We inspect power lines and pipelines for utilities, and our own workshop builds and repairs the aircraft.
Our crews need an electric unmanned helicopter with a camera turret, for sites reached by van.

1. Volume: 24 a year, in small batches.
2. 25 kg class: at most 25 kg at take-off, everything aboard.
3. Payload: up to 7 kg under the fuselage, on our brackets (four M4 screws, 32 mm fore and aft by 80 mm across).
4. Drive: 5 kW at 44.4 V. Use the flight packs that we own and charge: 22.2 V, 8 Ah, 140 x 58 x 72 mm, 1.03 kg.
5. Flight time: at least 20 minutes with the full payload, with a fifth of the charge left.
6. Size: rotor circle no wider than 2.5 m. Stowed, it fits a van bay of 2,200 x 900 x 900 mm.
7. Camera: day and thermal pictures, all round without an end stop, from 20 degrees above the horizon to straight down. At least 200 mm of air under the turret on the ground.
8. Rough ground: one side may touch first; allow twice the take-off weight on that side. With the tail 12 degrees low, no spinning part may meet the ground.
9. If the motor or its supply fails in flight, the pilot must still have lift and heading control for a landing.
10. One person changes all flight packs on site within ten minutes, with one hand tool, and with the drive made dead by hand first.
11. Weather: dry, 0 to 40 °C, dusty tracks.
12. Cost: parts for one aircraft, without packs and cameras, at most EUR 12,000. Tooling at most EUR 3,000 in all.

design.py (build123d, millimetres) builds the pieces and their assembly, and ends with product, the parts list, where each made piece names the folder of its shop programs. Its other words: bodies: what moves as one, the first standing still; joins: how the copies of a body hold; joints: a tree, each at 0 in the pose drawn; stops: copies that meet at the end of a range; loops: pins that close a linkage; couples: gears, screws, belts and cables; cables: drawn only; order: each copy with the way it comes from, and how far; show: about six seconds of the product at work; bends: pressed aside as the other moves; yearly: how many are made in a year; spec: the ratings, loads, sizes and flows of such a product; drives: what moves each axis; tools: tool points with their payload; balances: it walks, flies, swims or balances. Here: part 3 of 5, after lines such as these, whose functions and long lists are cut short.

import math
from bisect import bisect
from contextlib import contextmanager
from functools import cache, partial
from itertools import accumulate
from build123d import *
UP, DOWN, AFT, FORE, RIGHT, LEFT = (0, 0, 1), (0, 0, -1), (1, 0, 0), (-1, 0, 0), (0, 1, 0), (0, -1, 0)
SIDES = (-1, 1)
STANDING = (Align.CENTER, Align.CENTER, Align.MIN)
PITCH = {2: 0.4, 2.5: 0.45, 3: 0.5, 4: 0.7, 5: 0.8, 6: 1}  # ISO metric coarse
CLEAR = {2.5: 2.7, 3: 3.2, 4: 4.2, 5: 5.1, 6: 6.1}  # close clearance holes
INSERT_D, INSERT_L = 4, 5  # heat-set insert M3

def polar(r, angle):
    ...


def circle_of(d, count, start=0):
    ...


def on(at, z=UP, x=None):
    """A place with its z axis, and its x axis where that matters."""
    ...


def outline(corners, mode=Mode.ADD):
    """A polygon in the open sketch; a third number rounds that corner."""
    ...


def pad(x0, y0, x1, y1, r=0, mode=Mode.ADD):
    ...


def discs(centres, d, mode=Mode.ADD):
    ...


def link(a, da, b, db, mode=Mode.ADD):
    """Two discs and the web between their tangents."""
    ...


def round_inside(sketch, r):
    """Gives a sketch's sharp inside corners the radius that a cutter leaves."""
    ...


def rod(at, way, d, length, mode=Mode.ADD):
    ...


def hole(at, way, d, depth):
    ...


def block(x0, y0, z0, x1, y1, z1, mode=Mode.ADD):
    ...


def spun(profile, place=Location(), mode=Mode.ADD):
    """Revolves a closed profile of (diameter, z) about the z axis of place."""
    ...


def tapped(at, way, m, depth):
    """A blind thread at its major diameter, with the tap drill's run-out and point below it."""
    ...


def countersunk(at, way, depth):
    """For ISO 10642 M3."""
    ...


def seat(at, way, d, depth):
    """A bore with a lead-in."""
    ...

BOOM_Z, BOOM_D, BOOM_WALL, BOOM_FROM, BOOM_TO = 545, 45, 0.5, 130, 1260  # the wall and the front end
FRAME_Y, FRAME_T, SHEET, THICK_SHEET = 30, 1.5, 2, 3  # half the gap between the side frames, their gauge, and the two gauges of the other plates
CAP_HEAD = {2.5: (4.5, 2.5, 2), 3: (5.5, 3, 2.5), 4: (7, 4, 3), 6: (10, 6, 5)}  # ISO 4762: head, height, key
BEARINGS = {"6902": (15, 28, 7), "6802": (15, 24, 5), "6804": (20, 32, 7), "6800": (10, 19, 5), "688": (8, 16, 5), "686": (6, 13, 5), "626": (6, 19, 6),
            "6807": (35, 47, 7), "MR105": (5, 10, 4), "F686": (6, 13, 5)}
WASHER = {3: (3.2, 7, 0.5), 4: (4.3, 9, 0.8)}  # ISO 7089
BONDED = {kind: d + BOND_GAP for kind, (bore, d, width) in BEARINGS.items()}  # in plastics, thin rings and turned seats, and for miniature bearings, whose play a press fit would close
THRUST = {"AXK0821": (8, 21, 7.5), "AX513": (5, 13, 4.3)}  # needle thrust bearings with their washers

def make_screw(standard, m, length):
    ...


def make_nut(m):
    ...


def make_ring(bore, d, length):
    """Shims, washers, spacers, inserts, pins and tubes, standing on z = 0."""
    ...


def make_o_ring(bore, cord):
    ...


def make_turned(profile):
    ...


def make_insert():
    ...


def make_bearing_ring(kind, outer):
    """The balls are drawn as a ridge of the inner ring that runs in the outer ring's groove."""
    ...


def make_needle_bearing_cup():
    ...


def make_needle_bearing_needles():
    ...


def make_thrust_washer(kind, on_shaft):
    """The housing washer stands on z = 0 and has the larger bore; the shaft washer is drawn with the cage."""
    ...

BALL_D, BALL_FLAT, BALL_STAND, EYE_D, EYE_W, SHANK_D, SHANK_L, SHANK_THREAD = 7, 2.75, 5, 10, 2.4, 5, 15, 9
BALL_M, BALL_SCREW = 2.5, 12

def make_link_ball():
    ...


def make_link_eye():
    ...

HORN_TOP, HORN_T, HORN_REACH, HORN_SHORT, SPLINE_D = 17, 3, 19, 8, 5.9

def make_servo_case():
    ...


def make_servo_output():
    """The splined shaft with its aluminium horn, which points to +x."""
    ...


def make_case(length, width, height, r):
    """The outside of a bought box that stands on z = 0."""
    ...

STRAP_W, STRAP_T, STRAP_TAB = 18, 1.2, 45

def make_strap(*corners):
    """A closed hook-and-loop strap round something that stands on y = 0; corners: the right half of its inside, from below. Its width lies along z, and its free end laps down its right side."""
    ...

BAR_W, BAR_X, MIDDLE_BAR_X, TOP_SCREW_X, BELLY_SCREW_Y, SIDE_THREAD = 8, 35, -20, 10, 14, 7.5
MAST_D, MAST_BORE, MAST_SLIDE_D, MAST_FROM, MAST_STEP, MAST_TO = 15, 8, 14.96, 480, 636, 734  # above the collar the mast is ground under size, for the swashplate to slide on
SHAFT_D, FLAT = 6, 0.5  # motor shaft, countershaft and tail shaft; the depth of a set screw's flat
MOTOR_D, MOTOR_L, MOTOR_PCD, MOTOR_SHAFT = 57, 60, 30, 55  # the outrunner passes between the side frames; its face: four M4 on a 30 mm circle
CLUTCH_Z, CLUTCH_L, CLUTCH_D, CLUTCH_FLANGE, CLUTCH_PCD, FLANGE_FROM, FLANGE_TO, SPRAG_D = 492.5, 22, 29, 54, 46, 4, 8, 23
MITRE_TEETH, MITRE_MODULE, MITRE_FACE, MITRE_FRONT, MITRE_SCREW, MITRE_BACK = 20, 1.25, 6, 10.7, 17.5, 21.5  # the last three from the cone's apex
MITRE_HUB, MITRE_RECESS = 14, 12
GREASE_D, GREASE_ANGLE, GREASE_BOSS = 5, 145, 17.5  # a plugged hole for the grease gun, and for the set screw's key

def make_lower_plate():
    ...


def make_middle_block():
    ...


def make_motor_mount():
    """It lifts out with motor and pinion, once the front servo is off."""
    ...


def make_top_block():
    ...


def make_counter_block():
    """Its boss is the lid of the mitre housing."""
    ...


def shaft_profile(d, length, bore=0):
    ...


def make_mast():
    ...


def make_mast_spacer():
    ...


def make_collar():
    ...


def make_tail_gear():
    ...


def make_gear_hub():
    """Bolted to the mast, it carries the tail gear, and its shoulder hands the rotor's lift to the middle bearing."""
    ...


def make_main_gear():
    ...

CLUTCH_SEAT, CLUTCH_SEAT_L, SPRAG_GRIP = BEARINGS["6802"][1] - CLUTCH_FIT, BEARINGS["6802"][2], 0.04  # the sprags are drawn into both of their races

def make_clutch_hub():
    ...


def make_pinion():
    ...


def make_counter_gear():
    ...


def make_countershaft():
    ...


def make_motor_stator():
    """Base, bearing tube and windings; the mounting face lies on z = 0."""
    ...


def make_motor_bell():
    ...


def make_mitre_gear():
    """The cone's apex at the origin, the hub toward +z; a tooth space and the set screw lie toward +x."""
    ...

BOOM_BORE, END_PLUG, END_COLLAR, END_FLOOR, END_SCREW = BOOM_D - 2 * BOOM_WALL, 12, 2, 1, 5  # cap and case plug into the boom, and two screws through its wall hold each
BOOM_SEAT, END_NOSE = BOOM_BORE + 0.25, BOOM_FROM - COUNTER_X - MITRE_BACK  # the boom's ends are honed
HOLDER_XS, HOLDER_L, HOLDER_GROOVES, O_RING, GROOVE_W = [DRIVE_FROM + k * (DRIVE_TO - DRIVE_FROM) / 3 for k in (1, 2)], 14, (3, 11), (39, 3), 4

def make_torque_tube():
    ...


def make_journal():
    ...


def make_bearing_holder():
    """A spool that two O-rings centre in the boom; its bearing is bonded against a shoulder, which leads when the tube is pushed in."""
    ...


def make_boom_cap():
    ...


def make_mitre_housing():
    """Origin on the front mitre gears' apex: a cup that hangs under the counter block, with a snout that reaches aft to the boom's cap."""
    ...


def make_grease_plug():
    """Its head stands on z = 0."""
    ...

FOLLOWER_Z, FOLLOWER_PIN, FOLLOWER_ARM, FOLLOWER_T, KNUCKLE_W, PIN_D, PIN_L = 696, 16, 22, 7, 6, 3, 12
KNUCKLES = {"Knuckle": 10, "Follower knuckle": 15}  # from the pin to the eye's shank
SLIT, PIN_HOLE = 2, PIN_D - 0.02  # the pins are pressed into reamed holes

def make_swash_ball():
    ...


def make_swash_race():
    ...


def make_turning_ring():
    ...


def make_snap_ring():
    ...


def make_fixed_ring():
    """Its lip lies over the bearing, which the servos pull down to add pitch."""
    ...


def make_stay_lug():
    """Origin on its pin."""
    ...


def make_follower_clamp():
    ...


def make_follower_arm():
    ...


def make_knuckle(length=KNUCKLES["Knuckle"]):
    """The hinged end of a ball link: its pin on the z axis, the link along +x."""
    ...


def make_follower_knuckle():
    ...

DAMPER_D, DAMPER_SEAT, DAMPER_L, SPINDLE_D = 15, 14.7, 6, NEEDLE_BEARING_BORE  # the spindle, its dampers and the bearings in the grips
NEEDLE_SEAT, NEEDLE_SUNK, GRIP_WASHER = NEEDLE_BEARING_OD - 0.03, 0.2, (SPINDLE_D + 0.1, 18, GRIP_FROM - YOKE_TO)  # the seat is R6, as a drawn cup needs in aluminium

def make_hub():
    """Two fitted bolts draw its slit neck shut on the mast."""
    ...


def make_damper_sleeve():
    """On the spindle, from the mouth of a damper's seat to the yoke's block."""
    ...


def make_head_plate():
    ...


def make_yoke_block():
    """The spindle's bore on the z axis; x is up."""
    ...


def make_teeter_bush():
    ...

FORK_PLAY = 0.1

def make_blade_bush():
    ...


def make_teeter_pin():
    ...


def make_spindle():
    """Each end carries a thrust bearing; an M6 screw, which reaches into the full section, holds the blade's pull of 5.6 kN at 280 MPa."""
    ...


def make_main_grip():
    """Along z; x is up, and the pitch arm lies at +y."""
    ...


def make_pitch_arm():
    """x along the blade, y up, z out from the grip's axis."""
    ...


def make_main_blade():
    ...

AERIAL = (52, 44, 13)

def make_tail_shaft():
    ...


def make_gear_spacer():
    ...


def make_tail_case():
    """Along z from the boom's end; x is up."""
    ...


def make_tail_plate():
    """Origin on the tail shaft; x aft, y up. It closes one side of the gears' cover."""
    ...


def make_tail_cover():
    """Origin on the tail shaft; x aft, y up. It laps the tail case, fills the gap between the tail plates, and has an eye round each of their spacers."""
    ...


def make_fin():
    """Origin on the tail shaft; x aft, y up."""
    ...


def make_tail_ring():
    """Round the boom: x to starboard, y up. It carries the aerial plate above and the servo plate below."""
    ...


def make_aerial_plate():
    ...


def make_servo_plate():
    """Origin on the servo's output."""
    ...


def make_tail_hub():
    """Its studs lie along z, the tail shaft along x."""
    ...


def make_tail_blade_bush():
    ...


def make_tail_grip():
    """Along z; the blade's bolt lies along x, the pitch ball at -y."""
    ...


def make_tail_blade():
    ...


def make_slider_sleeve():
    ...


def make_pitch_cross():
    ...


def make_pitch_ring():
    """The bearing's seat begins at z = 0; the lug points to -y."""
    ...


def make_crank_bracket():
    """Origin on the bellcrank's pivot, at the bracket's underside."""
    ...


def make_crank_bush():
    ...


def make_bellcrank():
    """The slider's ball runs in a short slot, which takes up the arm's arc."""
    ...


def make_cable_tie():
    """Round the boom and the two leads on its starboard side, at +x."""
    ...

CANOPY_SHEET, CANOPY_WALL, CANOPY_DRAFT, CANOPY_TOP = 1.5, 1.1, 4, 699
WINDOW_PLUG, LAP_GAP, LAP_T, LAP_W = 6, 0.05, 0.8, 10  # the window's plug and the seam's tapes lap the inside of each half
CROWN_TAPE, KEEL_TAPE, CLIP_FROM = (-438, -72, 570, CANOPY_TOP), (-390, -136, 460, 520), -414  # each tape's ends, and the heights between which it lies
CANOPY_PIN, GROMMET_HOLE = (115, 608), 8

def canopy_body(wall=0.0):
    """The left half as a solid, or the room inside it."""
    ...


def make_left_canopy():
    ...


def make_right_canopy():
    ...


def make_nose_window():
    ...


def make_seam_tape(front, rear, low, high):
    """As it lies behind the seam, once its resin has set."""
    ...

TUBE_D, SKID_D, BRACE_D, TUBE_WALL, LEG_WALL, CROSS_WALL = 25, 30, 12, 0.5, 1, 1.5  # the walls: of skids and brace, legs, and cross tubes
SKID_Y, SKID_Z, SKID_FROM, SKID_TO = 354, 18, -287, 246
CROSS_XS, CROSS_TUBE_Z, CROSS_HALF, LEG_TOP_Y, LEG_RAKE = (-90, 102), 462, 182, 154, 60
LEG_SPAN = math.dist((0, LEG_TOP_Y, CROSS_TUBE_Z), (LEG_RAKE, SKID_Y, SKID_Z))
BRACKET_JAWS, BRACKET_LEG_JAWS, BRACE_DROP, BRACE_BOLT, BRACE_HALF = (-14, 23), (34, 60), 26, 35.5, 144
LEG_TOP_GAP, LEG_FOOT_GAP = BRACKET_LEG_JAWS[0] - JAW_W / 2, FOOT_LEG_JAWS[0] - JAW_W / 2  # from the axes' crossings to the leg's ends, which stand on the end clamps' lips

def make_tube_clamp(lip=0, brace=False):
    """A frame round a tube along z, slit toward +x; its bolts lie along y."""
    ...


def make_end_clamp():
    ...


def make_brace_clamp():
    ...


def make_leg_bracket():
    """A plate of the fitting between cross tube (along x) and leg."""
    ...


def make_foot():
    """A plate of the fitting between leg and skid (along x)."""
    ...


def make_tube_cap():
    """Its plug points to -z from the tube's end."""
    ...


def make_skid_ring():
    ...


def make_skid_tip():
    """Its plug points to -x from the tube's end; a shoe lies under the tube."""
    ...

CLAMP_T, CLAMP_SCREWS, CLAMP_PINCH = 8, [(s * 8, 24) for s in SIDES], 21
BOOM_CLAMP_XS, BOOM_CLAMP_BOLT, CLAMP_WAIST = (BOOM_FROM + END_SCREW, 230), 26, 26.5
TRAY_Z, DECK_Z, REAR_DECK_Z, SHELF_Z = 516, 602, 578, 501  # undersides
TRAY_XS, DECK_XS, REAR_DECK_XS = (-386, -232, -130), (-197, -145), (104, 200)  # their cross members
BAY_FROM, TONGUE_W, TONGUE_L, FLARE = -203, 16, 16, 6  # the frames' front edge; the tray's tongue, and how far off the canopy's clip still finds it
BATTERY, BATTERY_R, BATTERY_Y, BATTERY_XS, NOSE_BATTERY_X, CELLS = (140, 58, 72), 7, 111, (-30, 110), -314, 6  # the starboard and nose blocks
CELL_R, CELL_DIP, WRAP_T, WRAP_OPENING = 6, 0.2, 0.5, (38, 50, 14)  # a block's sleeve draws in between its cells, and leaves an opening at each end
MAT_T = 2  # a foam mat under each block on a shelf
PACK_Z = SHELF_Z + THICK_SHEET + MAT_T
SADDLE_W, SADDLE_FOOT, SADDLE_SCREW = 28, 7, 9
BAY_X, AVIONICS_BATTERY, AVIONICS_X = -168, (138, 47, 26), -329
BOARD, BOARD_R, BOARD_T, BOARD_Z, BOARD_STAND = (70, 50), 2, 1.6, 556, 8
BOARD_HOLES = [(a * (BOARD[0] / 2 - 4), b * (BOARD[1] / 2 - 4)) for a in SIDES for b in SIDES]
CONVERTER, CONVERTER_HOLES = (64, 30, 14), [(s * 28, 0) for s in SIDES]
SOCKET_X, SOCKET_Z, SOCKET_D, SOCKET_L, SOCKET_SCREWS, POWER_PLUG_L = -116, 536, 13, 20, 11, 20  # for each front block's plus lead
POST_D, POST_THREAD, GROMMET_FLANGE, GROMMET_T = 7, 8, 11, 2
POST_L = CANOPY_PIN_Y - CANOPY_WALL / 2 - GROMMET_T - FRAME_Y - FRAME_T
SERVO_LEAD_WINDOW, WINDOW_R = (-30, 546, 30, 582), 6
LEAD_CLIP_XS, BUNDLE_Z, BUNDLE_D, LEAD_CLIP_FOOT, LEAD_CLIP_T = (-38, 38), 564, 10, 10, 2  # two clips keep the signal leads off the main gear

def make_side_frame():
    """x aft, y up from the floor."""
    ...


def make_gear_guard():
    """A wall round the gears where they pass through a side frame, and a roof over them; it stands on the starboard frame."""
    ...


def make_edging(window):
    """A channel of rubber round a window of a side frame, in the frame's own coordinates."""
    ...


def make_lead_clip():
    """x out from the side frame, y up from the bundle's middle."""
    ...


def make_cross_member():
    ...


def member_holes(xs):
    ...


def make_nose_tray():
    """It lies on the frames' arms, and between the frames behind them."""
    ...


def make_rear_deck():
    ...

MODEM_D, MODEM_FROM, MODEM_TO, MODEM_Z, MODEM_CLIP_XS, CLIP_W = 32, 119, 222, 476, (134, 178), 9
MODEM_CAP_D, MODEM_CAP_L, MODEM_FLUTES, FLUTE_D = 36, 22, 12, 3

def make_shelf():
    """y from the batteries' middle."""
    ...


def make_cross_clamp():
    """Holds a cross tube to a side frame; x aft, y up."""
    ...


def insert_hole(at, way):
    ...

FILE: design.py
def make_shelf_saddle():
    """Clamps a cross tube and carries a shelf on a pedestal, beside which the straps pass; y up."""
    top = SHELF_Z - CROSS_TUBE_Z
    with BuildPart() as saddle:
        with BuildSketch(Plane.XY.offset(-SADDLE_W / 2)):
            Circle(TUBE_D / 2 + 3)
            outline([(-11, 8), (11, 8), (SADDLE_FOOT, top), (-SADDLE_FOOT, top)])
            outline([(-6, 17, 2), (6, 17, 2), (4.5, top - 10, 2), (-4.5, top - 10, 2)], Mode.SUBTRACT)
            pad(0, -5.5, CLAMP_PINCH + 4, 5.5, 1)
            Circle(TUBE_D / 2, mode=Mode.SUBTRACT)
            pad(0, -SLIT / 2, 40, SLIT / 2, mode=Mode.SUBTRACT)
        extrude(amount=SADDLE_W)
        hole((CLAMP_PINCH, -6, 0), RIGHT, 3.4, 12)
        for s in SIDES:
            insert_hole((0, top, s * SADDLE_SCREW), LEFT)
    return saddle.part


def make_boom_clamp():
    """One half; two face each other, the one upside down. x out to the side frame, y up."""
    high = BOOM_CLAMP_BOLT + 3.5
    with BuildPart() as clamp:
        with BuildSketch(Plane.XY.offset(-CLAMP_T / 2)):
            outline([(0.5, -high), (FRAME_Y, -high), (FRAME_Y, -19), (CLAMP_WAIST, -13, 4), (CLAMP_WAIST, 13, 4), (FRAME_Y, 19), (FRAME_Y, high), (0.5, high)])
            Circle(BOOM_D / 2, mode=Mode.SUBTRACT)
        extrude(amount=CLAMP_T)
        for y in (0, BOOM_CLAMP_BOLT):
            hole((0, y, 0), AFT, CLEAR[3], FRAME_Y)
        tapped((0.5, -BOOM_CLAMP_BOLT, 0), AFT, 3, 9)
        tapped((FRAME_Y, -BOOM_CLAMP_BOLT, 0), FORE, 3, SIDE_THREAD)
    return clamp.part


POST_PROFILE = shaft_profile(POST_D, POST_L)


def make_canopy_post():
    with BuildPart() as post:
        spun(POST_PROFILE)
        tapped((0, 0, 0), UP, 3, POST_THREAD)
        tapped((0, 0, POST_L), DOWN, 3, POST_THREAD)
    return post.part


def make_canopy_clip():
    """Bonded across the keel's seam; its flared mouth finds the nose tray's tongue. In the frame of the canopy's halves."""
    mouth, middle, throat = TRAY_XS[0] - 6, TRAY_Z + SHEET / 2, (SHEET + 0.2, TONGUE_W + 0.3)
    with BuildPart() as clip:
        block(CLIP_FROM, 470, 0, mouth, middle + FLARE + 2.5, TONGUE_W / 2 + FLARE + 1.5)
        add(canopy_body(CANOPY_WALL + LAP_GAP), mode=Mode.INTERSECT)
        mirror(about=Plane.XY)
        for x, more in ((mouth, 2 * FLARE), (mouth - 1.5 * FLARE, 0), (mouth - TONGUE_L - 1, 0)):
            with BuildSketch(Plane.YZ.offset(x)), Locations((middle, 0)):
                Rectangle(throat[0] + more, throat[1] + more)
        loft(ruled=True, mode=Mode.SUBTRACT)
    return clip.part


def make_grommet():
    half = CANOPY_WALL / 2
    with BuildPart() as grommet:
        spun([(3, -half - GROMMET_T), (GROMMET_HOLE, -half - GROMMET_T), (GROMMET_HOLE + 1.5, -half - 0.5), (GROMMET_HOLE + 1.5, -half), (GROMMET_HOLE, -half),
              (GROMMET_HOLE, half), (GROMMET_FLANGE, half), (GROMMET_FLANGE - 2, half + GROMMET_T), (3, half + GROMMET_T)])
    return grommet.part


# ---------------------------------------------------------------- supply and avionics
CONTROLLER, JUNCTION, AUTOPILOT, FOAM_T, RECEIVER, PLUG = (90, 50, 28), (42, 56, 22), (48, 42, 14), 3, (40, 22, 10), (42, 16, 8)
AUTOPILOT_X, RECEIVER_Z, ARMING_X, WHIP_X, WHIP_L = 135, 514, 197, 248, 210
CONTROLLER_X, JUNCTION_X = sum(TRAY_XS[1:]) / 2, sum(DECK_XS) / 2


def make_battery():
    with BuildPart() as battery:
        Box(*BATTERY, align=STANDING)
        fillet(battery.edges(), BATTERY_R)
        with BuildSketch(Plane.YZ), Locations(*((s * (BATTERY[1] / 2 + CELL_R - CELL_DIP), k * BATTERY[2] / CELLS) for s in SIDES for k in range(1, CELLS))):
            Circle(CELL_R)
        extrude(amount=BATTERY[0] / 2, both=True, mode=Mode.SUBTRACT)
        with BuildSketch(*(Plane.YZ.offset(s * BATTERY[0] / 2) for s in SIDES)), Locations((0, BATTERY[2] / 2)):
            RectangleRounded(*WRAP_OPENING)
        extrude(amount=WRAP_T, both=True, mode=Mode.SUBTRACT)
    return battery.part


def make_battery_mat():
    with BuildPart() as mat:
        with BuildSketch():
            RectangleRounded(BATTERY[0] - 2, BATTERY[1], 4)
        extrude(amount=MAT_T)
    return mat.part


def flange(xs, width):
    """A unit's foot, screwed to two cross members."""
    span = (xs[1] - xs[0]) / 2
    with BuildSketch(mode=Mode.PRIVATE) as plan:
        pad(-span - 4, -width / 2, span + 4, width / 2, 4)
        discs(member_holes((-span, span)), CLEAR[3], Mode.SUBTRACT)
    extrude(plan.sketch, amount=2)


def make_controller():
    """Its terminals lie behind the fins."""
    length, width, height = CONTROLLER
    with BuildPart() as controller:
        flange(TRAY_XS[1:], width)
        Box(length, width, height, align=STANDING)
        for k in range(-4, 5):
            block(-length, 5 * k - 1.5, height - 9, length / 6, 5 * k + 1.5, height, Mode.SUBTRACT)
    return controller.part


def make_junction():
    with BuildPart() as junction:
        flange(DECK_XS, JUNCTION[1])
        add(make_case(*JUNCTION, 3))
    return junction.part


def make_converter():
    with BuildPart() as converter:
        add(make_case(*CONVERTER, 3))
        for x, y in CONVERTER_HOLES:
            hole((x, y, 0), UP, 3, 6)
    return converter.part


def make_power_socket():
    """Its flange lies on z = 0, its screws along y."""
    with BuildPart() as body:
        with BuildSketch():
            SlotCenterToCenter(2 * SOCKET_SCREWS, 9, rotation=90)
            discs([(0, s * SOCKET_SCREWS) for s in SIDES], CLEAR[3], Mode.SUBTRACT)
        extrude(amount=2)
        rod((0, 0, 0), UP, SOCKET_D, SOCKET_L)
        hole((0, 0, SOCKET_L), DOWN, 8, 10)
    return body.part


def make_power_plug():
    return make_turned([(0, -9.5), (8.04, -9.5), (8.04, 0), (SOCKET_D, 0), (SOCKET_D, POWER_PLUG_L - 6), (7, POWER_PLUG_L), (0, POWER_PLUG_L)])


def make_supply_board():
    with BuildPart() as board:
        with BuildSketch():
            RectangleRounded(*BOARD, BOARD_R)
            discs(BOARD_HOLES, CLEAR[3], Mode.SUBTRACT)
        extrude(amount=BOARD_T)
    return board.part


def make_foam_pad():
    with BuildPart() as foam:
        with BuildSketch():
            RectangleRounded(AUTOPILOT[0] - 2, AUTOPILOT[1] - 2, 4)
        extrude(amount=FOAM_T)
    return foam.part


def make_arming_plug():
    with BuildPart() as plug:
        spun([(0, 0), (13, 0), (13, 4), (9, 4), (9, 13), (11, 13), (11, 26), (9, 28), (0, 28)])
    return plug.part


def make_modem():
    """Along z, with a fluted cap at the aerial's end."""
    length = MODEM_TO - MODEM_FROM
    with BuildPart() as modem:
        spun([(0, 0), (MODEM_D - 3, 0), (MODEM_D, 1.5), (MODEM_D, length - MODEM_CAP_L), (MODEM_CAP_D, length - MODEM_CAP_L), (MODEM_CAP_D, length - 3), (MODEM_CAP_D - 6, length), (0, length)])
        for x, y in circle_of(MODEM_CAP_D + 1, MODEM_FLUTES, 15):
            hole((x, y, length), DOWN, FLUTE_D, MODEM_CAP_L)
    return modem.part


def make_whip():
    """An aerial on an elbow: its socket points to -x, the whip down."""
    with BuildPart() as whip:
        spun([(0, 5), (9, 5), (9, -70), (10, -130), (7, -150), (5, 3 - WHIP_L), (3, -WHIP_L), (0, -WHIP_L)])
        rod((0, 0, 0), FORE, 8, WHIP_X - MODEM_TO)
    return whip.part


def make_modem_clip():
    """x across, y up."""
    with BuildPart() as clip:
        with BuildSketch(Plane.XY.offset(-CLIP_W / 2)):
            Circle(MODEM_D / 2 + 2.5)
            pad(-9, 0, 9, SHELF_Z - MODEM_Z)
            Circle(MODEM_D / 2 + 0.1, mode=Mode.SUBTRACT)
        extrude(amount=CLIP_W)
        insert_hole((0, SHELF_Z - MODEM_Z, 0), LEFT)
    return clip.part


# ---------------------------------------------------------------- turret: origin in the ball's centre, looking to -x
TURRET_X, TURRET_Z, TURRET_PAN, TURRET_TILT = -4, 312, 20, 10
BALL_R, NECK_D, NECK_TOP, SKIN, DRUM_Y, CHEEK_Y, CHEEK_WALL, CAP_Y, BALL_BOTTOM = 74, 101, 105, 2, 38, 39, 3, 61, 67
CAP_D, CAP_PLAY, CAP_OPENING = 80.2, 0.3, 75  # each cheek's cap has a square rim, and lies on a ledge in a rebate of the yoke
FACET_X, FACET_R = -70, 86  # the ball's front is flattened round its windows
PAN_DECK, PAN_MOTOR, TILT_MOTOR = (78, 82), (63, 24, 12.6, 34), (40, 18.5, 6, 24)  # motors: diameter, length, bore, screw circle
MOUNT_Z = PAN_DECK[1] + PAN_MOTOR[1]
BUFFER_D, BUFFER_L, BUFFERS, POSTS, TURRET_POST_L = 12, 14, circle_of(82, 6), [(a * 28, b * 45) for a in SIDES for b in SIDES], 40
CAP_SCREWS, TRUNNION_SCREWS, TRUNNION_BOSS = [(0, s * 29) for s in SIDES], circle_of(27, 3, 30), 7
COVER_SCREWS, COVER_R = [polar(55, a) for a in (0, 100, 260)], 60.6  # the ball's cover and its trunnion
LENS_Z, CAMERA_Y = 23.5, 15  # the cameras behind the two windows
DAY = dict(z=LENS_Z, recess=43, floor=-57, barrel=36, front=-60, body=(-44, 6), high=32, screws=[(-22, 33), (0, 33)])
THERMAL = dict(z=-LENS_Z, recess=33, floor=-59, barrel=26, front=-62, body=(-48, -19), high=30, screws=[(-41, -31), (-26, -31)])
GIMBAL_BOARD, GIMBAL_SCREWS = (15, -20, 48, 20, 7), [(32, s * 15) for s in SIDES]
ENCODER, ENCODER_SCREWS = (-16, -49, 24, -22, 14), [(-11, -27), (19, -44)]
WEIGHT_D, WEIGHT_L, WEIGHT_SCREWS = 18, 30, [(38, 29.5), (34, -38.5)]  # two weights bring the ball's centre of mass onto the tilt axis
BALL_BOSSES = DAY["screws"] + THERMAL["screws"] + GIMBAL_SCREWS + ENCODER_SCREWS + WEIGHT_SCREWS
TILT_RANGE, STOP_PAST, STOP_R, STOP_ANGLE, STOP_PLAY = (-90, 20), 2, 29, -35, 0.3  # a screw's head on the ball runs in a slot of the yoke, which ends just past the range
TILT_STOPS = [TURRET_TILT + angle + s * STOP_PAST for s, angle in zip(SIDES, TILT_RANGE)]
PAYLOAD_HOLES = [(a * 16, b * 40) for a in SIDES for b in SIDES]  # M4, for a payload's own bracket
CORD_D, CORD_R, CORD_HOLE, CORD_SLACK, CORD_HOLES = 1.5, 1, 4, 5, [(s * 9, 41) for s in SIDES]  # the cord that catches the turret if its buffers tear


def make_belly_plate():
    with BuildPart() as plate:
        with BuildSketch():
            outline([(a * x + (TURRET_X if y > 30 else 0), b * y, 6) for a, b, way in ((1, 1, 1), (-1, 1, -1), (-1, -1, 1), (1, -1, -1)) for x, y in ((42, 20), (33, 52))[::way]])
            discs([(TURRET_X + x, y) for x, y in POSTS] + [(a * BAR_X, b * BELLY_SCREW_Y) for a in SIDES for b in SIDES], CLEAR[3], Mode.SUBTRACT)
            discs([(TURRET_X + x, y) for x, y in PAYLOAD_HOLES], CLEAR[4], Mode.SUBTRACT)
            pad(-24, -28, 24, 28, 10, Mode.SUBTRACT)
        extrude(amount=THICK_SHEET)
    return plate.part


def make_damper_plate():
    with BuildPart() as plate:
        with BuildSketch() as plan:
            Circle(48)
            for post in POSTS:
                link((0, 0), 40, post, 11)
            round_inside(plan, 4)
            Circle(30, mode=Mode.SUBTRACT)
            discs(BUFFERS + POSTS, CLEAR[3], Mode.SUBTRACT)
            discs(CORD_HOLES, CORD_HOLE, Mode.SUBTRACT)
        extrude(amount=SHEET)
        for x, y in CORD_HOLES:
            spun([(0, 0), (CORD_HOLE + 1, 0), (CORD_HOLE, 0.5), (0, 0.5)], on((x, y, SHEET), DOWN), Mode.SUBTRACT)
    return plate.part


def make_turret_plate():
    with BuildPart() as plate:
        with BuildSketch():
            Circle(NECK_D / 2)
            Circle(6.1, mode=Mode.SUBTRACT)
            discs(BUFFERS + circle_of(PAN_MOTOR[3], 4, 45), CLEAR[3], Mode.SUBTRACT)
            discs(CORD_HOLES, CORD_HOLE, Mode.SUBTRACT)
        extrude(amount=SHEET)
        for x, y in CORD_HOLES:
            spun([(0, 0), (CORD_HOLE + 1, 0), (CORD_HOLE, 0.5), (0, 0.5)], on((x, y, 0), UP), Mode.SUBTRACT)
    return plate.part


def make_buffer():
    with BuildPart() as buffer:
        spun([(3, 0), (BUFFER_D, 0), (BUFFER_D, 3), (BUFFER_D - 2.5, BUFFER_L / 2), (BUFFER_D, BUFFER_L - 3), (BUFFER_D, BUFFER_L), (3, BUFFER_L),
              (3, BUFFER_L - 5), (0, BUFFER_L - 5), (0, 5), (3, 5)])
    return buffer.part


def make_turret_cord():
    """A closed loop, y up from the damper plate's top, on which it lies; it hangs slack below the turret plate. Its knot, drawn as a short cylinder, sits between the plates."""
    half, low = CORD_HOLES[1][0] - CORD_D / 2, -2 * SHEET - BUFFER_L - CORD_SLACK
    with BuildPart() as cord:
        with BuildSketch(Plane.XY.offset(-CORD_D / 2)):
            pad(-half - CORD_D, low - CORD_D, half + CORD_D, CORD_D, CORD_R + CORD_D)
            pad(-half, low, half, 0, CORD_R, Mode.SUBTRACT)
        extrude(amount=CORD_D)
        rims = cord.edges().group_by(Axis.Z)
        fillet([*rims[0], *rims[-1]], 0.2 * CORD_D)
        rod((CORD_HOLES[1][0], -SHEET - 11, 0), RIGHT, 3.5, 8)
    return cord.part


def make_gimbal_motor(size, bell):
    """The stator's face lies on z = 0; the bell's hollow shaft runs in the stator's two bearings."""
    d, length, bore, pcd = size
    with BuildPart() as motor:
        if bell:
            spun([(bore, 1), (bore + 3, 1), (bore + 3, length - 5), (d - 5, length - 5), (d - 5, 6.5), (d, 6.5), (d, length - 1), (d - 2, length), (bore, length)])
        else:
            spun([(bore + 3.06, 0), (d - 1, 0), (d - 1, 6), (d - 6, 6), (d - 6, length - 5.1), (bore + 3.06, length - 5.1)])
        for x, y in circle_of(pcd, 4, 45):
            hole((x, y, length * bell), DOWN if bell else UP, 3, 4.5)
    return motor.part


def make_slip_ring(turning):
    """Its flange lies on z = 0."""
    with BuildPart() as ring:
        if turning:
            rod((0, 0, PAN_DECK[1] - 2 - MOUNT_Z - SHEET), UP, 8, 14)
        else:
            spun([(0, 2), (22, 2), (22, 0), (12, 0), (12, -20), (8.06, -20), (8.06, -14), (0, -14)])
    return ring.part


def slab(y0, y1, mode):
    block(-100, y0, -100, 100, y1, 120, mode)

def make_turret_yoke():
    def hull(inset, top):
        with BuildPart(mode=Mode.PRIVATE) as body:
            Sphere(BALL_R - inset)
            rod((0, 0, 0), UP, NECK_D - 2 * inset, top)
        return body.part

    with BuildPart(mode=Mode.PRIVATE) as room:
        add(hull(SKIN, PAN_DECK[0]))
        for s in SIDES:
            slab(s * CHEEK_Y, s * (CHEEK_Y + CHEEK_WALL), Mode.SUBTRACT)
        slab(SKIN - CAP_Y, CAP_Y - SKIN, Mode.INTERSECT)
    with BuildPart(mode=Mode.PRIVATE) as gap:
        Sphere(BALL_R + 1)
        slab(-CHEEK_Y, CHEEK_Y, Mode.INTERSECT)
    with BuildPart() as yoke:
        add(hull(0, NECK_TOP))
        add(room.part, mode=Mode.SUBTRACT)
        add(gap.part, mode=Mode.SUBTRACT)
        hole((0, 0, PAN_DECK[1]), UP, NECK_D - 2 * SKIN, NECK_TOP)
        for s in SIDES:
            hole((0, s * CAP_Y, 0), (0, s, 0), CAP_D + 2 * CAP_PLAY, BALL_R)
            hole((0, s * CAP_Y, 0), (0, -s, 0), CAP_OPENING, SKIN)
        rod((0, -CHEEK_Y, 0), LEFT, 36, TRUNNION_BOSS)
        hole((0, -CHEEK_Y, 0), LEFT, 17.2, TRUNNION_BOSS)
        for x, z in TRUNNION_SCREWS:
            insert_hole((x, -CHEEK_Y - TRUNNION_BOSS, z), RIGHT)
        for s in SIDES:
            for x, z in CAP_SCREWS:
                rod((x, s * CHEEK_Y, z), (0, s, 0), 8, CAP_Y - CHEEK_Y)
                insert_hole((x, s * CAP_Y, z), (0, -s, 0))
            vent = Vector(-43, s * 57, -19)
            hole(vent, -vent, 4, 5)
            hole(vent, vent, 4, 5)
        for x, z in circle_of(TILT_MOTOR[3], 4, 45):
            hole((x, CHEEK_Y, z), RIGHT, 3.4, CHEEK_WALL)
        ends = [STOP_ANGLE + TURRET_TILT - stop + s * math.degrees(STOP_PLAY / STOP_R) for s, stop in zip(SIDES, TILT_STOPS)]
        with BuildSketch(Plane.XZ.offset(-CHEEK_Y)):
            SlotArc(Edge.make_three_point_arc(*(polar(STOP_R, angle) for angle in (ends[0], sum(ends) / 2, ends[1]))), CAP_HEAD[3][0] + 2 * STOP_PLAY)
        extrude(amount=-CHEEK_WALL, mode=Mode.SUBTRACT)
        for x, y in circle_of(PAN_MOTOR[3], 4, 45):
            hole((x, y, PAN_DECK[0]), UP, 3.4, 10)
        hole((0, 0, PAN_DECK[0]), UP, 8.1, 10)
        block(-2.5, -47.5, PAN_DECK[0] - 8, 2.5, 0, PAN_DECK[1], Mode.SUBTRACT)  # the leads' way from the slip ring
    return yoke.part


def make_cheek_cap():
    """Along z from the ball's centre."""
    with BuildPart(mode=Mode.PRIVATE) as room:
        Sphere(BALL_R - SKIN)
        for x, y in CAP_SCREWS:
            hole((x, y, 0), UP, 9, BALL_R)
    with BuildPart() as cap:
        Sphere(BALL_R)
        add(room.part, mode=Mode.SUBTRACT)
        rod((0, 0, CAP_Y), UP, CAP_D, BALL_R, Mode.INTERSECT)
        for x, y in CAP_SCREWS:
            hole((x, y, 0), UP, 3.4, BALL_R)
            hole((x, y, CAP_Y + 2), UP, 6.2, 10)
    return cap.part


def make_camera_ball():
    wall, floor, (stop_x, stop_z) = DRUM_Y - 2.5, CHEEK_Y - TILT_MOTOR[1], polar(STOP_R, STOP_ANGLE)

    def hull(inset):
        with BuildPart(mode=Mode.PRIVATE) as body:
            Sphere(BALL_R - inset, rotation=(90, 0, 0))
            with Locations(on((FACET_X + FACET_R, 0, 0), RIGHT, AFT)):
                Cylinder(FACET_R - inset, 2 * BALL_R, mode=Mode.INTERSECT)
            with Locations(Rot(0, TURRET_TILT, 0) * Pos(0, 0, inset - BALL_BOTTOM)):
                Box(200, 200, 200, align=STANDING, mode=Mode.INTERSECT)
        return body.part

    with BuildPart(mode=Mode.PRIVATE) as room:
        add(hull(SKIN))
        slab(-80, wall, Mode.INTERSECT)
        hole((0, floor - 3, 0), RIGHT, TILT_MOTOR[0] + 7, 30)
        for camera in (DAY, THERMAL):
            hole((camera["floor"] + SKIN, 0, camera["z"]), FORE, camera["recess"] + 3, 30)
        for x, z in BALL_BOSSES:
            hole((x, CAMERA_Y, z), RIGHT, 8, 30)
        hole((stop_x, DRUM_Y, stop_z), LEFT, 9, INSERT_L + 4)
        for x, z in COVER_SCREWS:
            hole((x, THICK_SHEET - DRUM_Y, z), RIGHT, 8, 80)
    with BuildPart() as ball:
        add(hull(0))
        slab(-DRUM_Y, DRUM_Y, Mode.INTERSECT)
        add(room.part, mode=Mode.SUBTRACT)
        hole((0, floor, 0), RIGHT, TILT_MOTOR[0] + 3, 30)
        hole((0, 0, 0), RIGHT, 10, 30)
        for x, z in circle_of(TILT_MOTOR[3], 4, 45):
            hole((x, 0, z), RIGHT, 3.4, 30)
        for camera in (DAY, THERMAL):
            hole((camera["floor"], 0, camera["z"]), FORE, camera["recess"], 30)
            hole((-50, 0, camera["z"]), FORE, camera["barrel"] + 0.5, 30)
        for x, z in BALL_BOSSES:
            insert_hole((x, CAMERA_Y, z), RIGHT)
        for x, z in COVER_SCREWS:
            insert_hole((x, THICK_SHEET - DRUM_Y, z), RIGHT)
        insert_hole((stop_x, DRUM_Y, stop_z), LEFT)
    return ball.part


def make_ball_cover():
    """Its outer face lies on z = 0; z points into the ball."""
    bore, d, width = BEARINGS["6802"]
    with BuildPart() as cover:
        rod((0, 0, 0), UP, 2 * COVER_R, SKIN)
        rod((0, 0, 0), UP, d + 7, width + 1.5)
        for x, y in COVER_SCREWS:
            rod((x, -y, 0), UP, 10, THICK_SHEET)
            countersunk((x, -y, 0), UP, THICK_SHEET)
        seat((0, 0, 0), UP, BONDED["6802"], width)
        hole((0, 0, 0), UP, d - 3, 10)
    return cover.part


TRUNNION_L = TRUNNION_BOSS + CHEEK_Y - DRUM_Y
TRUNNION_PROFILE = [(9, -2), (34, -2), (34, 0), (17, 0), (17, TRUNNION_L), (14.98, TRUNNION_L), (14.98, TRUNNION_L + 4.7), (14.4, TRUNNION_L + 5), (9, TRUNNION_L + 5)]


def make_trunnion():
    with BuildPart() as trunnion:
        spun(TRUNNION_PROFILE)
        for x, y in TRUNNION_SCREWS:
            hole((x, -y, -2), UP, CLEAR[3], 2)
    return trunnion.part


def make_camera(camera):
    with BuildPart() as module:
        block(camera["body"][0], -CAMERA_Y, camera["z"] - camera["high"] / 2, camera["body"][1], CAMERA_Y, camera["z"] + camera["high"] / 2)
        rod((camera["body"][0], 0, camera["z"]), FORE, camera["barrel"], camera["body"][0] - camera["front"])
        spun([(0, 0), (camera["barrel"] - 3, 0), (camera["barrel"] - 3, 1.2), (camera["barrel"] - 6, 1.2), (camera["barrel"] * 0.68, 3.4), (camera["barrel"] * 0.68, 4), (0, 4)],
             on((camera["front"], 0, camera["z"]), AFT), Mode.SUBTRACT)
        for x, z in camera["screws"]:
            hole((x, -CAMERA_Y, z), RIGHT, CLEAR[3], 2 * CAMERA_Y)
    return module.part


WEIGHT_PROFILE = shaft_profile(WEIGHT_D, WEIGHT_L, CLEAR[3])


def make_balance_weight():
    return make_turned(WEIGHT_PROFILE)


def make_lens(camera):
    r = camera["barrel"] * 0.34
    with BuildPart() as lens:
        with BuildSketch(Plane.XZ):
            with BuildLine():
                Polyline((0, 3), (0, 0), (r, 0), (r, 0.6))
                RadiusArc((r, 0.6), (0, 3), -(r * r + 2.4 ** 2) / 4.8)
            make_face()
        revolve(axis=Axis.Z)
    return lens.part


def make_ball_board(size, spots):
    x0, z0, x1, z1, height = size
    with BuildPart() as board:
        block(x0, CAMERA_Y - 2, z0, x1, CAMERA_Y, z1)
        block(x0 + 2, CAMERA_Y - height, z0 + 2, x1 - 2, CAMERA_Y - 2, z1 - 2)
        for x, z in spots:
            hole((x, 0, z), RIGHT, CLEAR[3], CAMERA_Y)
            hole((x, CAMERA_Y - 2, z), LEFT, 9, height)
    return board.part


# ---------------------------------------------------------------- the list of pieces
pieces, makers = {}, {}
ALLOY, PLATE, SHAFTING, STEEL, CASE_STEEL, NYLON = "aluminium 7075-T6", "phenolic laminate", "hardened shaft steel", "alloy steel 42CrMo4", "case-hardening steel 16MnCr5", "PA12"
BLACK, CARBON, GREY = "black anodised", "#1d1e21 plastic", "#a9aec0 paint"


def made(material, finish, **named):
    for key, maker in named.items():
        name = key.replace("_", " ")
        pieces[name], makers[name] = {"folder": key.lower(), "material": material, "finish": finish}, maker


def bought(name, sold_as, maker, material=None, finish=None, grams=None, threads=(), **more):
    entry = {"bought": sold_as, "material": material, "finish": finish, "grams": grams,
             "threads": [{"male": False, "d": m, "pitch": PITCH[m], "from": a, "to": b} for m, a, b in threads], **more}
    pieces[name], makers[name] = {key: value for key, value in entry.items() if value}, maker
    return name


def make_tube(d, length, wall=TUBE_WALL):
    return make_ring(d - 2 * wall, d, length)


BOOM_L = BOOM_TO - BOOM_FROM
BOOM_SEATS = [(0, END_PLUG + 1), (BOOM_L - END_PLUG - 1, BOOM_L)]


def make_boom():
    with BuildPart() as boom:
        add(make_tube(BOOM_D, BOOM_L, BOOM_WALL))
        for start, end in BOOM_SEATS:
            hole((0, 0, start), UP, BOOM_SEAT, end - start)
        for z in (END_SCREW, BOOM_L - END_SCREW):
            hole((0, -BOOM_D, z), RIGHT, CLEAR[3], 2 * BOOM_D)
    return boom.part


def make_leg():
    return make_tube(TUBE_D, LEG_SPAN - LEG_TOP_GAP - LEG_FOOT_GAP, LEG_WALL)


def make_skid():
    return make_tube(SKID_D, SKID_TO - SKID_FROM)


def make_cross_tube():
    return make_tube(TUBE_D, 2 * CROSS_HALF, CROSS_WALL)


def make_brace():
    return make_tube(BRACE_D, 2 * BRACE_HALF)


made(PLATE, CARBON, Nose_tray=make_nose_tray, Rear_deck=make_rear_deck, Shelf=make_shelf,
     Damper_plate=make_damper_plate, Tail_plate=make_tail_plate,
     Aerial_plate=make_aerial_plate, Servo_plate=make_servo_plate)
made(ALLOY, "#17181b paint", Boom=make_boom)
made(ALLOY, "#3b3c42 paint", Leg=make_leg, Skid=make_skid, Cross_tube=make_cross_tube, Brace=make_brace)
made(ALLOY, BLACK, Side_frame=make_side_frame, Belly_plate=make_belly_plate, Fin=make_fin, Lower_plate=make_lower_plate, Middle_block=make_middle_block, Motor_mount=make_motor_mount,
     Top_block=make_top_block, Counter_block=make_counter_block, Boom_cap=make_boom_cap, Cross_member=make_cross_member, Cross_clamp=make_cross_clamp,
     Boom_clamp=make_boom_clamp, Stay_lug=make_stay_lug, Follower_clamp=make_follower_clamp, Follower_arm=make_follower_arm, Knuckle=make_knuckle,
     Follower_knuckle=make_follower_knuckle, Head_plate=make_head_plate, Yoke_block=make_yoke_block, Main_grip=make_main_grip, Tail_grip=make_tail_grip, Tail_case=make_tail_case,
     Crank_bracket=make_crank_bracket, Bellcrank=make_bellcrank, Leg_bracket=make_leg_bracket, Foot=make_foot, Tube_clamp=make_tube_clamp, End_clamp=make_end_clamp, Brace_clamp=make_brace_clamp)
made(ALLOY, "#27304f anodised", Pitch_arm=make_pitch_arm)
made(ALLOY, "#77798a anodised", Skid_ring=make_skid_ring, Tail_ring=make_tail_ring)
made(ALLOY, "aluminium", Hub=make_hub, Torque_tube=make_torque_tube, Gear_hub=make_gear_hub, Mast_spacer=make_mast_spacer, Collar=make_collar, Counter_gear=make_counter_gear, Turning_ring=make_turning_ring, Fixed_ring=make_fixed_ring, Pitch_cross=make_pitch_cross,
     Pitch_ring=make_pitch_ring, Gear_spacer=make_gear_spacer, Damper_sleeve=make_damper_sleeve, Canopy_post=make_canopy_post, Turret_plate=make_turret_plate, Trunnion=make_trunnion)
made(STEEL, "ground steel", Mast=make_mast)
made(CASE_STEEL, "ground steel", Spindle=make_spindle)
made(STEEL, "blackened steel", Tail_hub=make_tail_hub, Journal=make_journal)
made(SHAFTING, "ground steel", Teeter_pin=make_teeter_pin, Countershaft=make_countershaft, Tail_shaft=make_tail_shaft)
made(CASE_STEEL, "blackened steel", Pinion=make_pinion, Clutch_hub=make_clutch_hub)
made("stainless steel 303", "steel", Blade_bush=make_blade_bush, Tail_blade_bush=make_tail_blade_bush)
made("brass C360", "brass", Slider_sleeve=make_slider_sleeve, Crank_bush=make_crank_bush, Balance_weight=make_balance_weight)
made("acetal (POM)", "white plastic", Main_gear=make_main_gear, Tail_gear=make_tail_gear)
made(NYLON, "#26272b plastic", Skid_tip=make_skid_tip, Shelf_saddle=make_shelf_saddle, Modem_clip=make_modem_clip, Canopy_clip=make_canopy_clip,
     Gear_guard=make_gear_guard, Bearing_holder=make_bearing_holder, Mitre_housing=make_mitre_housing, Tail_cover=make_tail_cover)
made(NYLON, GREY, Turret_yoke=make_turret_yoke, Cheek_cap=make_cheek_cap, Camera_ball=make_camera_ball)
made("ABS", GREY, Ball_cover=make_ball_cover)
made(NYLON, "#a39a7e paint", Nose_window=make_nose_window)
made("ABS", "white paint", Left_canopy=make_left_canopy, Right_canopy=make_right_canopy)
made("FR4", "green", Supply_board=make_supply_board)
made("foam", "dark grey foam", Foam_pad=make_foam_pad, Battery_mat=make_battery_mat)

MOTOR = "brushless outrunner motor 5 kW, 340 KV, 44.4 V, 57 x 60, shaft 6"
bought("Motor stator", MOTOR, make_motor_stator, "copper on silicon steel", "aluminium", 380, [(4, (x, y, 0), (x, y, 7)) for x, y in circle_of(MOTOR_PCD, 4, 45)])
bought("Motor bell", MOTOR, make_motor_bell, "steel", "black anodised", 240)
for kind, sold_as, case, finish in (("Swash", "digital servo, standard size, metal gears, 7.4 V 4 A, 2.25 N m, 0.1 s, with aluminium horn", "pa6, glass-filled", "black plastic"),
                                    ("Tail", "digital tail servo, standard size, metal gears, 7.4 V 2.5 A, 1 N m, 0.06 s, with aluminium horn", "aluminium", "#c8202f anodised")):
    bought(f"{kind} servo case", sold_as, make_servo_case, case, finish, 60)
    bought(f"{kind} servo horn", sold_as, make_servo_output, "aluminium", "aluminium", 5, [(BALL_M, (x, 0, HORN_TOP), (x, 0, HORN_TOP - HORN_T)) for x in (HORN_SHORT, HORN_REACH)])
for kind, size, sold_as, grams in (("Pan", PAN_MOTOR, "direct-drive gimbal motor 5208, hollow shaft, absolute encoder, 12 V 1 A, 0.3 N m", 190),
                                   ("Tilt", TILT_MOTOR, "direct-drive gimbal motor 3506, absolute encoder, 12 V 1 A, 0.1 N m", 76)):
    for part, bell in (("stator", False), ("bell", True)):
        bought(f"{kind} motor {part}", sold_as, partial(make_gimbal_motor, size, bell), "aluminium and steel", "black anodised", grams / 2,
               [(3, (x, y, size[1] * bell), (x, y, size[1] - 4.5 if bell else 4.5)) for x, y in circle_of(size[3], 4, 45)])
for part, turning, grams in (("stator", False, 7), ("rotor", True, 2)):
    bought(f"Slip ring {part}", "capsule slip ring 12 mm, 12 ways of 2 A", partial(make_slip_ring, turning), "plastic", "black plastic", grams)
for kind, camera, sold_as, grams in (("Day", DAY, "zoom camera module, 1080p, 12 V 3 W", 120), ("Thermal", THERMAL, "thermal camera core with lens, 640 x 512, 5 V 1 W", 50)):
    bought(f"{kind} camera", sold_as, partial(make_camera, camera), "aluminium", "black anodised", grams)
    bought(f"{kind} lens", sold_as, partial(make_lens, camera), "glass", "#2b2530 glass", 3)
bought("Gimbal controller", "two-axis gimbal controller with rate gyro, 9 to 26 V, 2 x 1.5 A, with 12 V and 5 V outputs", partial(make_ball_board, GIMBAL_BOARD, GIMBAL_SCREWS), "FR4", "green", 14)
bought("Video encoder", "two-channel H.265 video encoder with card recorder and Ethernet, 12 V 4 W", partial(make_ball_board, ENCODER, ENCODER_SCREWS), "FR4", "green", 22)
bought("Turret converter", "DC converter 18 to 75 V in, 12 V 3 A out, for panel mounting", make_converter, "aluminium", "aluminium", 45, [(3, (x, y, 0), (x, y, 6)) for x, y in CONVERTER_HOLES])
bought("Buffer", "silicone buffer mount 12 x 14 M3, two tapped holes", make_buffer, "silicone", "#c2321f rubber", 3, [(3, (0, 0, 0), (0, 0, 5)), (3, (0, 0, BUFFER_L), (0, 0, BUFFER_L - 5))])
bought("Turret cord", f"braided aramid cord {CORD_D} mm", make_turret_cord, "fabric", "#222327 fabric", 0.3, flexible=True)
LINK = "heavy-duty ball link M3, hollow 7 mm ball"
bought("Link eye", LINK, make_link_eye, "pa6", "black plastic", 0.5, [(3, (SHANK_L, 0, 0), (SHANK_L - SHANK_THREAD, 0, 0))])
bought("Link ball", LINK, make_link_ball, "steel", "chrome", 1.1)
bought("Slider ball", "hollow linkage ball 7 mm, bore 2.6", make_link_ball, "steel", "chrome", 1.1)
bought("Swash ball", "spherical plain bearing GEH15C, PTFE lined, 15 x 30 x 16", make_swash_ball, "bearing steel", "chrome", 28)
bought("Swash race", "spherical plain bearing GEH15C, PTFE lined, 15 x 30 x 16", make_swash_race, "steel", "steel", 18)
bought("Sprag clutch", "sprag freewheel insert 15 x 23 x 12, 48 N m", partial(make_ring, MAST_D - SPRAG_GRIP, SPRAG_D + SPRAG_GRIP, CLUTCH_L - 2 * CLUTCH_SEAT_L), "bearing steel", "steel", 14)
bought("Head damper", "rotor head damper 10 x 15 x 6, urethane 90 Shore A", partial(make_ring, SPINDLE_D, DAMPER_D, DAMPER_L), "rubber", "black rubber", 0.7)
bought("Needle bearing cup", "drawn cup needle bearing HK1010, 10 x 14 x 10", make_needle_bearing_cup, "bearing steel", "steel", 2.25)
bought("Needle bearing rollers", "drawn cup needle bearing HK1010, 10 x 14 x 10", make_needle_bearing_needles, "bearing steel", "steel", 1.84)
bought("Grip washer", "plain thrust washer 10 x 18 x 1, self-lubricating", partial(make_ring, *GRIP_WASHER), "acetal (POM)", "dark grey plastic", 0.3)
bought("Mitre gear", f"mitre gear, module {MITRE_MODULE}, {MITRE_TEETH} teeth, bore 6, case-hardened steel", make_mitre_gear, "steel", "blackened steel", 19,
       [(3, (SHAFT_D / 2, 0, MITRE_SCREW), (MITRE_HUB / 2, 0, MITRE_SCREW))])
bought("Grease plug", f"blanking plug for a {GREASE_D} mm hole, nitrile rubber", make_grease_plug, "rubber", "black rubber", 0.2)
bought("Teeter bush", "flanged composite bush 8 x 10 x 5.5, flange 15, PTFE lined", make_teeter_bush, "steel", "steel", 1.9)
bought("Snap ring", "snap ring SW35 for a 35 mm shaft, groove 33.7 x 1.6", make_snap_ring, "spring steel", "blackened steel", 2.9)
bought("O-ring", "ORING {}x{}".format(*O_RING), partial(make_o_ring, *O_RING))
bought("Tube cap", f"ribbed end plug for {TUBE_D} mm tube", make_tube_cap, "polyethylene", "black plastic", 1.3)
bought("Main blade", "carbon main rotor blade 1000 mm, 14 mm root, 6 mm bolt", make_main_blade, "carbon fibre", "#c4c7cb paint", 400)
bought("Tail blade", "carbon tail rotor blade 135 mm, 5 mm root, 3 mm bolt", make_tail_blade, "carbon fibre", CARBON, 14)
BLOCK = "lithium polymer battery 6S 22.2 V 8 Ah with plug, and with thermistor and balance lead for its charger"
bought("Battery", BLOCK, make_battery, "lithium polymer", "#dfe1f0 plastic", 1015)
bought("Battery plug", BLOCK, partial(make_case, *PLUG, 2), "pa6", "#e3c416 plastic", 15)
bought("Avionics battery", "lithium polymer battery 2S 7.4 V 8 Ah with protection and thermistor", partial(make_case, *AVIONICS_BATTERY, 4), "lithium polymer", "#dfe1f0 plastic", 360)
PACK_H, NOSE_H = PACK_Z + BATTERY[2] - SHELF_Z, SHEET + BATTERY[2]
bought("Battery strap", f"hook-and-loop strap {STRAP_W} x 330", partial(make_strap, (BATTERY[1] / 2, 0, 0), (BATTERY[1] / 2, PACK_H, BATTERY_R)), "fabric", "#222327 fabric", 6, flexible=True)
bought("Nose strap", f"hook-and-loop strap {STRAP_W} x 460", partial(make_strap, (BATTERY[1], 0, 0), (BATTERY[1], NOSE_H - 3.3, BATTERY_R), (AVIONICS_BATTERY[1] / 2 - 1, NOSE_H + AVIONICS_BATTERY[2], 0)),
       "fabric", "#222327 fabric", 9, flexible=True)
bought("Motor controller", "brushless speed controller 160 A, 6 to 14 cells, with governor, enable input and telemetry of speed, voltage and temperature", make_controller, "aluminium", "black anodised", 230)
bought("Junction block", "power junction block with 200 A solid-state main switch and precharge, three battery inputs with a 60 A fuse and a Hall current sensor each, "
       "20:1 battery voltage divider and 2 A payload fuse", make_junction, "pa6", "black plastic", 105)
CONNECTOR = "shrouded 8 mm power connector, one pole, 150 A, with panel flange"
bought("Power socket", CONNECTOR, make_power_socket, "pa6", "red plastic", 7)
bought("Power plug", CONNECTOR, make_power_plug, "pa6", "red plastic", 6)
bought("Autopilot", "helicopter autopilot with attitude sensor, barometer, four analogue inputs, battery failsafe and manual override, 5 V 0.5 A", partial(make_case, *AUTOPILOT, 4), "ABS", "dark grey plastic", 38)
bought("Receiver", "radio control receiver 2.4 GHz, 5 V 0.1 A", partial(make_case, *RECEIVER, 2), "ABS", "black plastic", 11)
bought("Satellite aerial", "satellite receiver with aerial and compass, 5 V 0.1 A", partial(make_case, *AERIAL, 8), "ABS", "black plastic", 32)
RADIO = "data and video radio 900 MHz in a round case, Ethernet and serial, 12 Mbit/s, 7.4 V 1 A"
bought("Modem", RADIO, make_modem, "aluminium", "black anodised", 85)
bought("Whip aerial", RADIO, make_whip, "TPE", "black plastic", 20)
bought("Arming plug", "arming plug with socket, 2 poles", make_arming_plug, "pa6", "#3f4fae plastic", 5)
bought("Cable tie", "cable tie 2.5 x 200", make_cable_tie, "pa6", "black plastic", 0.4, flexible=True)
bought("Lead clip", f"P-clip {BUNDLE_D} mm, nylon, for an M3 screw", make_lead_clip, "pa6", "black plastic", 0.5)
bought("Grommet", "canopy grommet 8 x 3, 1 mm panel", make_grommet, "rubber", "black rubber", 0.4)
bought("Long edging", f"grommet edging for a {FRAME_T} mm panel, 182 long", partial(make_edging, SERVO_LEAD_WINDOW), "rubber", "black rubber", 1.6)
for name, run in (("Crown tape", CROWN_TAPE), ("Keel tape", KEEL_TAPE)):
    bought(name, f"glass cloth tape {2 * LAP_W} wide, two plies laid up in epoxy resin", partial(make_seam_tape, *run), "glass fibre", "#d9dbd0 plastic", round(0.026 * (run[1] - run[0])))
bought("Insert", f"INSERT M3x{INSERT_L}", make_insert)
bought("Pin", f"ISO2338 {PIN_D}x{PIN_L}", partial(make_ring, 0, PIN_D, PIN_L))


def shim(bore, d, t):
    return bought(f"Shim {bore}x{d}x{t}", f"shim ring {bore} x {d} x {t}, steel", partial(make_ring, bore + 0.05, d, t), "steel", "steel", round(0.0062 * (d * d - bore * bore) * t, 2))


def shank_bolt(name, m, length, shank):
    bought(name, f"socket head bolt M{m} x {length} with {shank} mm of plain shank, 12.9", partial(make_screw, "ISO4762", m, length),
           "alloy steel 12.9", "blackened steel", round(0.0062 * m * m * (length + 2 * m), 1))
    pieces[name]["threads"] = [{"male": True, "d": m, "pitch": PITCH[m], "from": [0, 0, -shank], "to": [0, 0, -length]}]
    return name


def spacer(length):
    return bought(f"Spacer {length}", f"aluminium round spacer M3 x {length}, threaded, outside 6", partial(make_ring, 3, 6, length), "aluminium", "aluminium",
                  round(0.06 * length, 1), [(3, (0, 0, 0), (0, 0, length))])


# ---------------------------------------------------------------- assembly, in its order
# Every screw that ends in metal without a lock nut has thread locker; the link rods lock in their nylon eyes. Bonded bearings have retaining compound.
# The clamps round the thin tubes are tightened to 0.6 N m.
# Links, swashplate, slider and blade pitch have no stops: their ranges cover what the servos drive them through, and the autopilot sets the ends
places, bodies, joins, open_lists = {}, {"frame": []}, [], [[]]
SCREWS = {"ISO4762": "Cap screw", "ISO7380": "Button screw", "ISO10642": "Countersunk screw", "ISO4026": "Set screw", "ROD": "Link rod"}
CAP, BUTTON, SUNK, GRUB, THREADED = SCREWS


def point(place, local=(0, 0, 0)):
    return [round(v, 3) for v in (place * Pos(*local)).position]


def heading(place, local=UP):
    return [round(v, 5) + 0.0 for v in ((place * Pos(*local)).position - place.position).normalized()]


def put(piece, place, way=UP, body="frame", join=None, along=False, **how):
    """Adds a copy that comes from way, in its own coordinates; with along, it comes in the step of the last one."""
    places.setdefault(piece, []).append(place)
    name = f"{piece}-{len(places[piece])}"
    bodies.setdefault(body, []).append(name)
    if join:
        joins.append([name, *join])
    if along:
        open_lists[-1][-1]["put"].append(name)
    else:
        open_lists[-1].append({"put": [name], **(how if "in_place" in how or "path" in how else {"from": heading(place, way), "travel": 60, **how})})
    return name


@contextmanager
def group(name, way=UP, **how):
    """What is put inside is built aside, and then comes as one."""
    open_lists.append([])
    yield
    steps = open_lists.pop()
    open_lists[-1] += [{"group": name, "steps": steps}, {"put": ["@" + name], **(how if "path" in how else {"from": list(way), "travel": 200, **how})}]


def screws(standard, m, length, spots, body="frame"):
    piece = bought(f"{SCREWS[standard]} M{m}x{length}", f"{standard} M{m}x{length}", partial(make_screw, standard, m, length), finish="steel" if standard == BUTTON else None)
    return [put(piece, spot, body=body, along=k > 0, travel=length + 3) for k, spot in enumerate(spots)]


def nuts(m, spots, body="frame"):
    piece = bought(f"Lock nut M{m}", f"ISO10511 M{m}", partial(make_nut, m))
    return [put(piece, spot, body=body, along=k > 0, travel=2 * m + 2) for k, spot in enumerate(spots)]


def washers(m, spots, body="frame"):
    piece = bought(f"Washer M{m}", f"ISO7089 M{m}", partial(make_ring, *WASHER[m]))
    return [put(piece, spot, body=body, along=k > 0, travel=2 * m + 2) for k, spot in enumerate(spots)]


def mast_bolt(place, half, head_washer=False):
    """A fitted bolt across the mast, between flats at half; its plain shank ends in the nut's washer."""
    thick = WASHER[4][2]
    outside = lambda s, out: place * on((0, s * (half + out), 0), (0, s, 0))
    if head_washer:
        washers(4, [outside(-1, 0)], MAST)
    put(shank_bolt("Mast bolt", 4, 28, 20), outside(-1, thick * head_washer), body=MAST, travel=31)
    washers(4, [outside(1, 0)], MAST)
    nuts(4, [outside(1, thick)], MAST)


def inserts(host, spots, body="frame"):
    return [put("Insert", spot, body=body, join=(host, "press"), along=k > 0, travel=8) for k, spot in enumerate(spots)]  # melted in with a hot tip

def bearing(kind, place, way, housing, outer_body, inner_body, fit="press"):
    """Both rings in one step; gives the inner ring, which slides onto its shaft."""
    bore, d, width = BEARINGS[kind]
    for ring, share in (("outer", 0.6), ("inner", 0.4)):
        stocked = kind in ("6902", "6802", "6804", "6800", "688", "686", "626")
        bought(f"Bearing {kind} {ring}", f"BEARING {kind}" if stocked else f"ball bearing {kind}, {bore} x {d} x {width}, shielded", partial(make_bearing_ring, kind, ring == "outer"),
               *(() if stocked else ("bearing steel", "steel", round(share * 0.0044 * (d * d - bore * bore) * width, 1))))
    put(f"Bearing {kind} outer", place, way, outer_body, housing and (housing, fit))
    return put(f"Bearing {kind} inner", place, body=inner_body, along=True)


def thrust_bearing(kind, sold_as, place, grip_body, shaft_body):
    bore, d, height = THRUST[kind]
    for washer, body, share in (("housing", grip_body, 0.35), ("shaft", shaft_body, 0.65)):
        put(bought(f"Thrust {bore} {washer} washer", f"{sold_as}, {bore} x {d} x {height}", partial(make_thrust_washer, kind, washer == "shaft"), "bearing steel", "steel",
                   round(share * 0.005 * (d * d - bore * bore) * height, 1)), place, body=body, along=washer == "shaft")


def fix(kind, host, *copies):
    joins.extend([name, host, kind] for name in copies)


def link_end(centre, axis, toward, link_body, ball_body):
    """An eye with its ball, screwed onto a rod that lies toward; gives the place of the ball's screw."""
    along = (Vector(toward) - Vector(centre)).normalized()
    eye = on(centre, Vector(axis) - along * Vector(axis).dot(along), along)
    put("Link eye", eye, FORE, link_body)
    put("Link ball", on(centre, axis), body=ball_body, along=True)
    return on(centre, axis) * Pos(0, 0, BALL_FLAT)


def ball_link(name, a, a_axis, a_body, b, b_axis, b_body, length):
    """A threaded rod with an eye at each end; gives the places of both balls' screws."""
    way = (Vector(a) - Vector(b)).normalized()
    screws(THREADED, 3, length, [on((Vector(a) + Vector(b)) / 2 + way * length / 2, way)], name)
    return link_end(a, a_axis, b, name, a_body), link_end(b, b_axis, a, name, b_body)


def hinged_link(name, piece, pin, pin_axis, ball, ball_axis, ball_body):
    """A knuckle with one eye; gives the place of the ball's screw."""
    knuckle = on(pin, pin_axis, Vector(ball) - Vector(pin))
    put(piece, knuckle, body=name)
    screws(THREADED, 3, 12, [knuckle * on((KNUCKLES[piece] + 7.5, 0, 0), AFT)], name)
    return link_end(ball, ball_axis, pin, name, ball_body)


def servo(kind, place, way, body, horn_angle):
    case = put(f"{kind} servo case", place, way)
    return case, put(f"{kind} servo horn", place * Rot(0, 0, horn_angle), body=body, along=True)


def set_screw(m, length, place, z, body):
    """On the flat of a 6 mm shaft that lies along place's z."""
    screws(GRUB, m, length, [place * on((SHAFT_D / 2 - FLAT + length, 0, z), AFT)], body)


def mitre_gear(place, body, way=UP):
    gear = put("Mitre gear", place, way, body)
    set_screw(3, 4, place, MITRE_SCREW, body)
    return gear


def meshing(place, way):
    """The place of the mitre gear that meshes with the one at place, its hub toward way."""
    contact = math.degrees(math.atan2(*(Vector(way).dot(Vector(heading(place, axis))) for axis in (RIGHT, AFT))))
    return on(place.position, way, heading(place)) * Rot(0, 0, contact - 180 / MITRE_TEETH)


joints, loops, drives = [], [], []


def joint(name, kind, parent, child, at, axis, limits=None, **more):
    joints.append({"name": name, "type": kind, "on": parent, "moves": child, "at": list(at), "axis": list(axis), **({"range": limits} if limits else {}), **more})


def blade_bushes(piece, grip, along, bolt, root_t, body):
    for way in (AFT, FORE):
        put(piece, along * on(Vector(way) * (root_t + FORK_PLAY) / 2 + Vector(0, 0, bolt), way), body=body, join=(grip, "press"), travel=12)
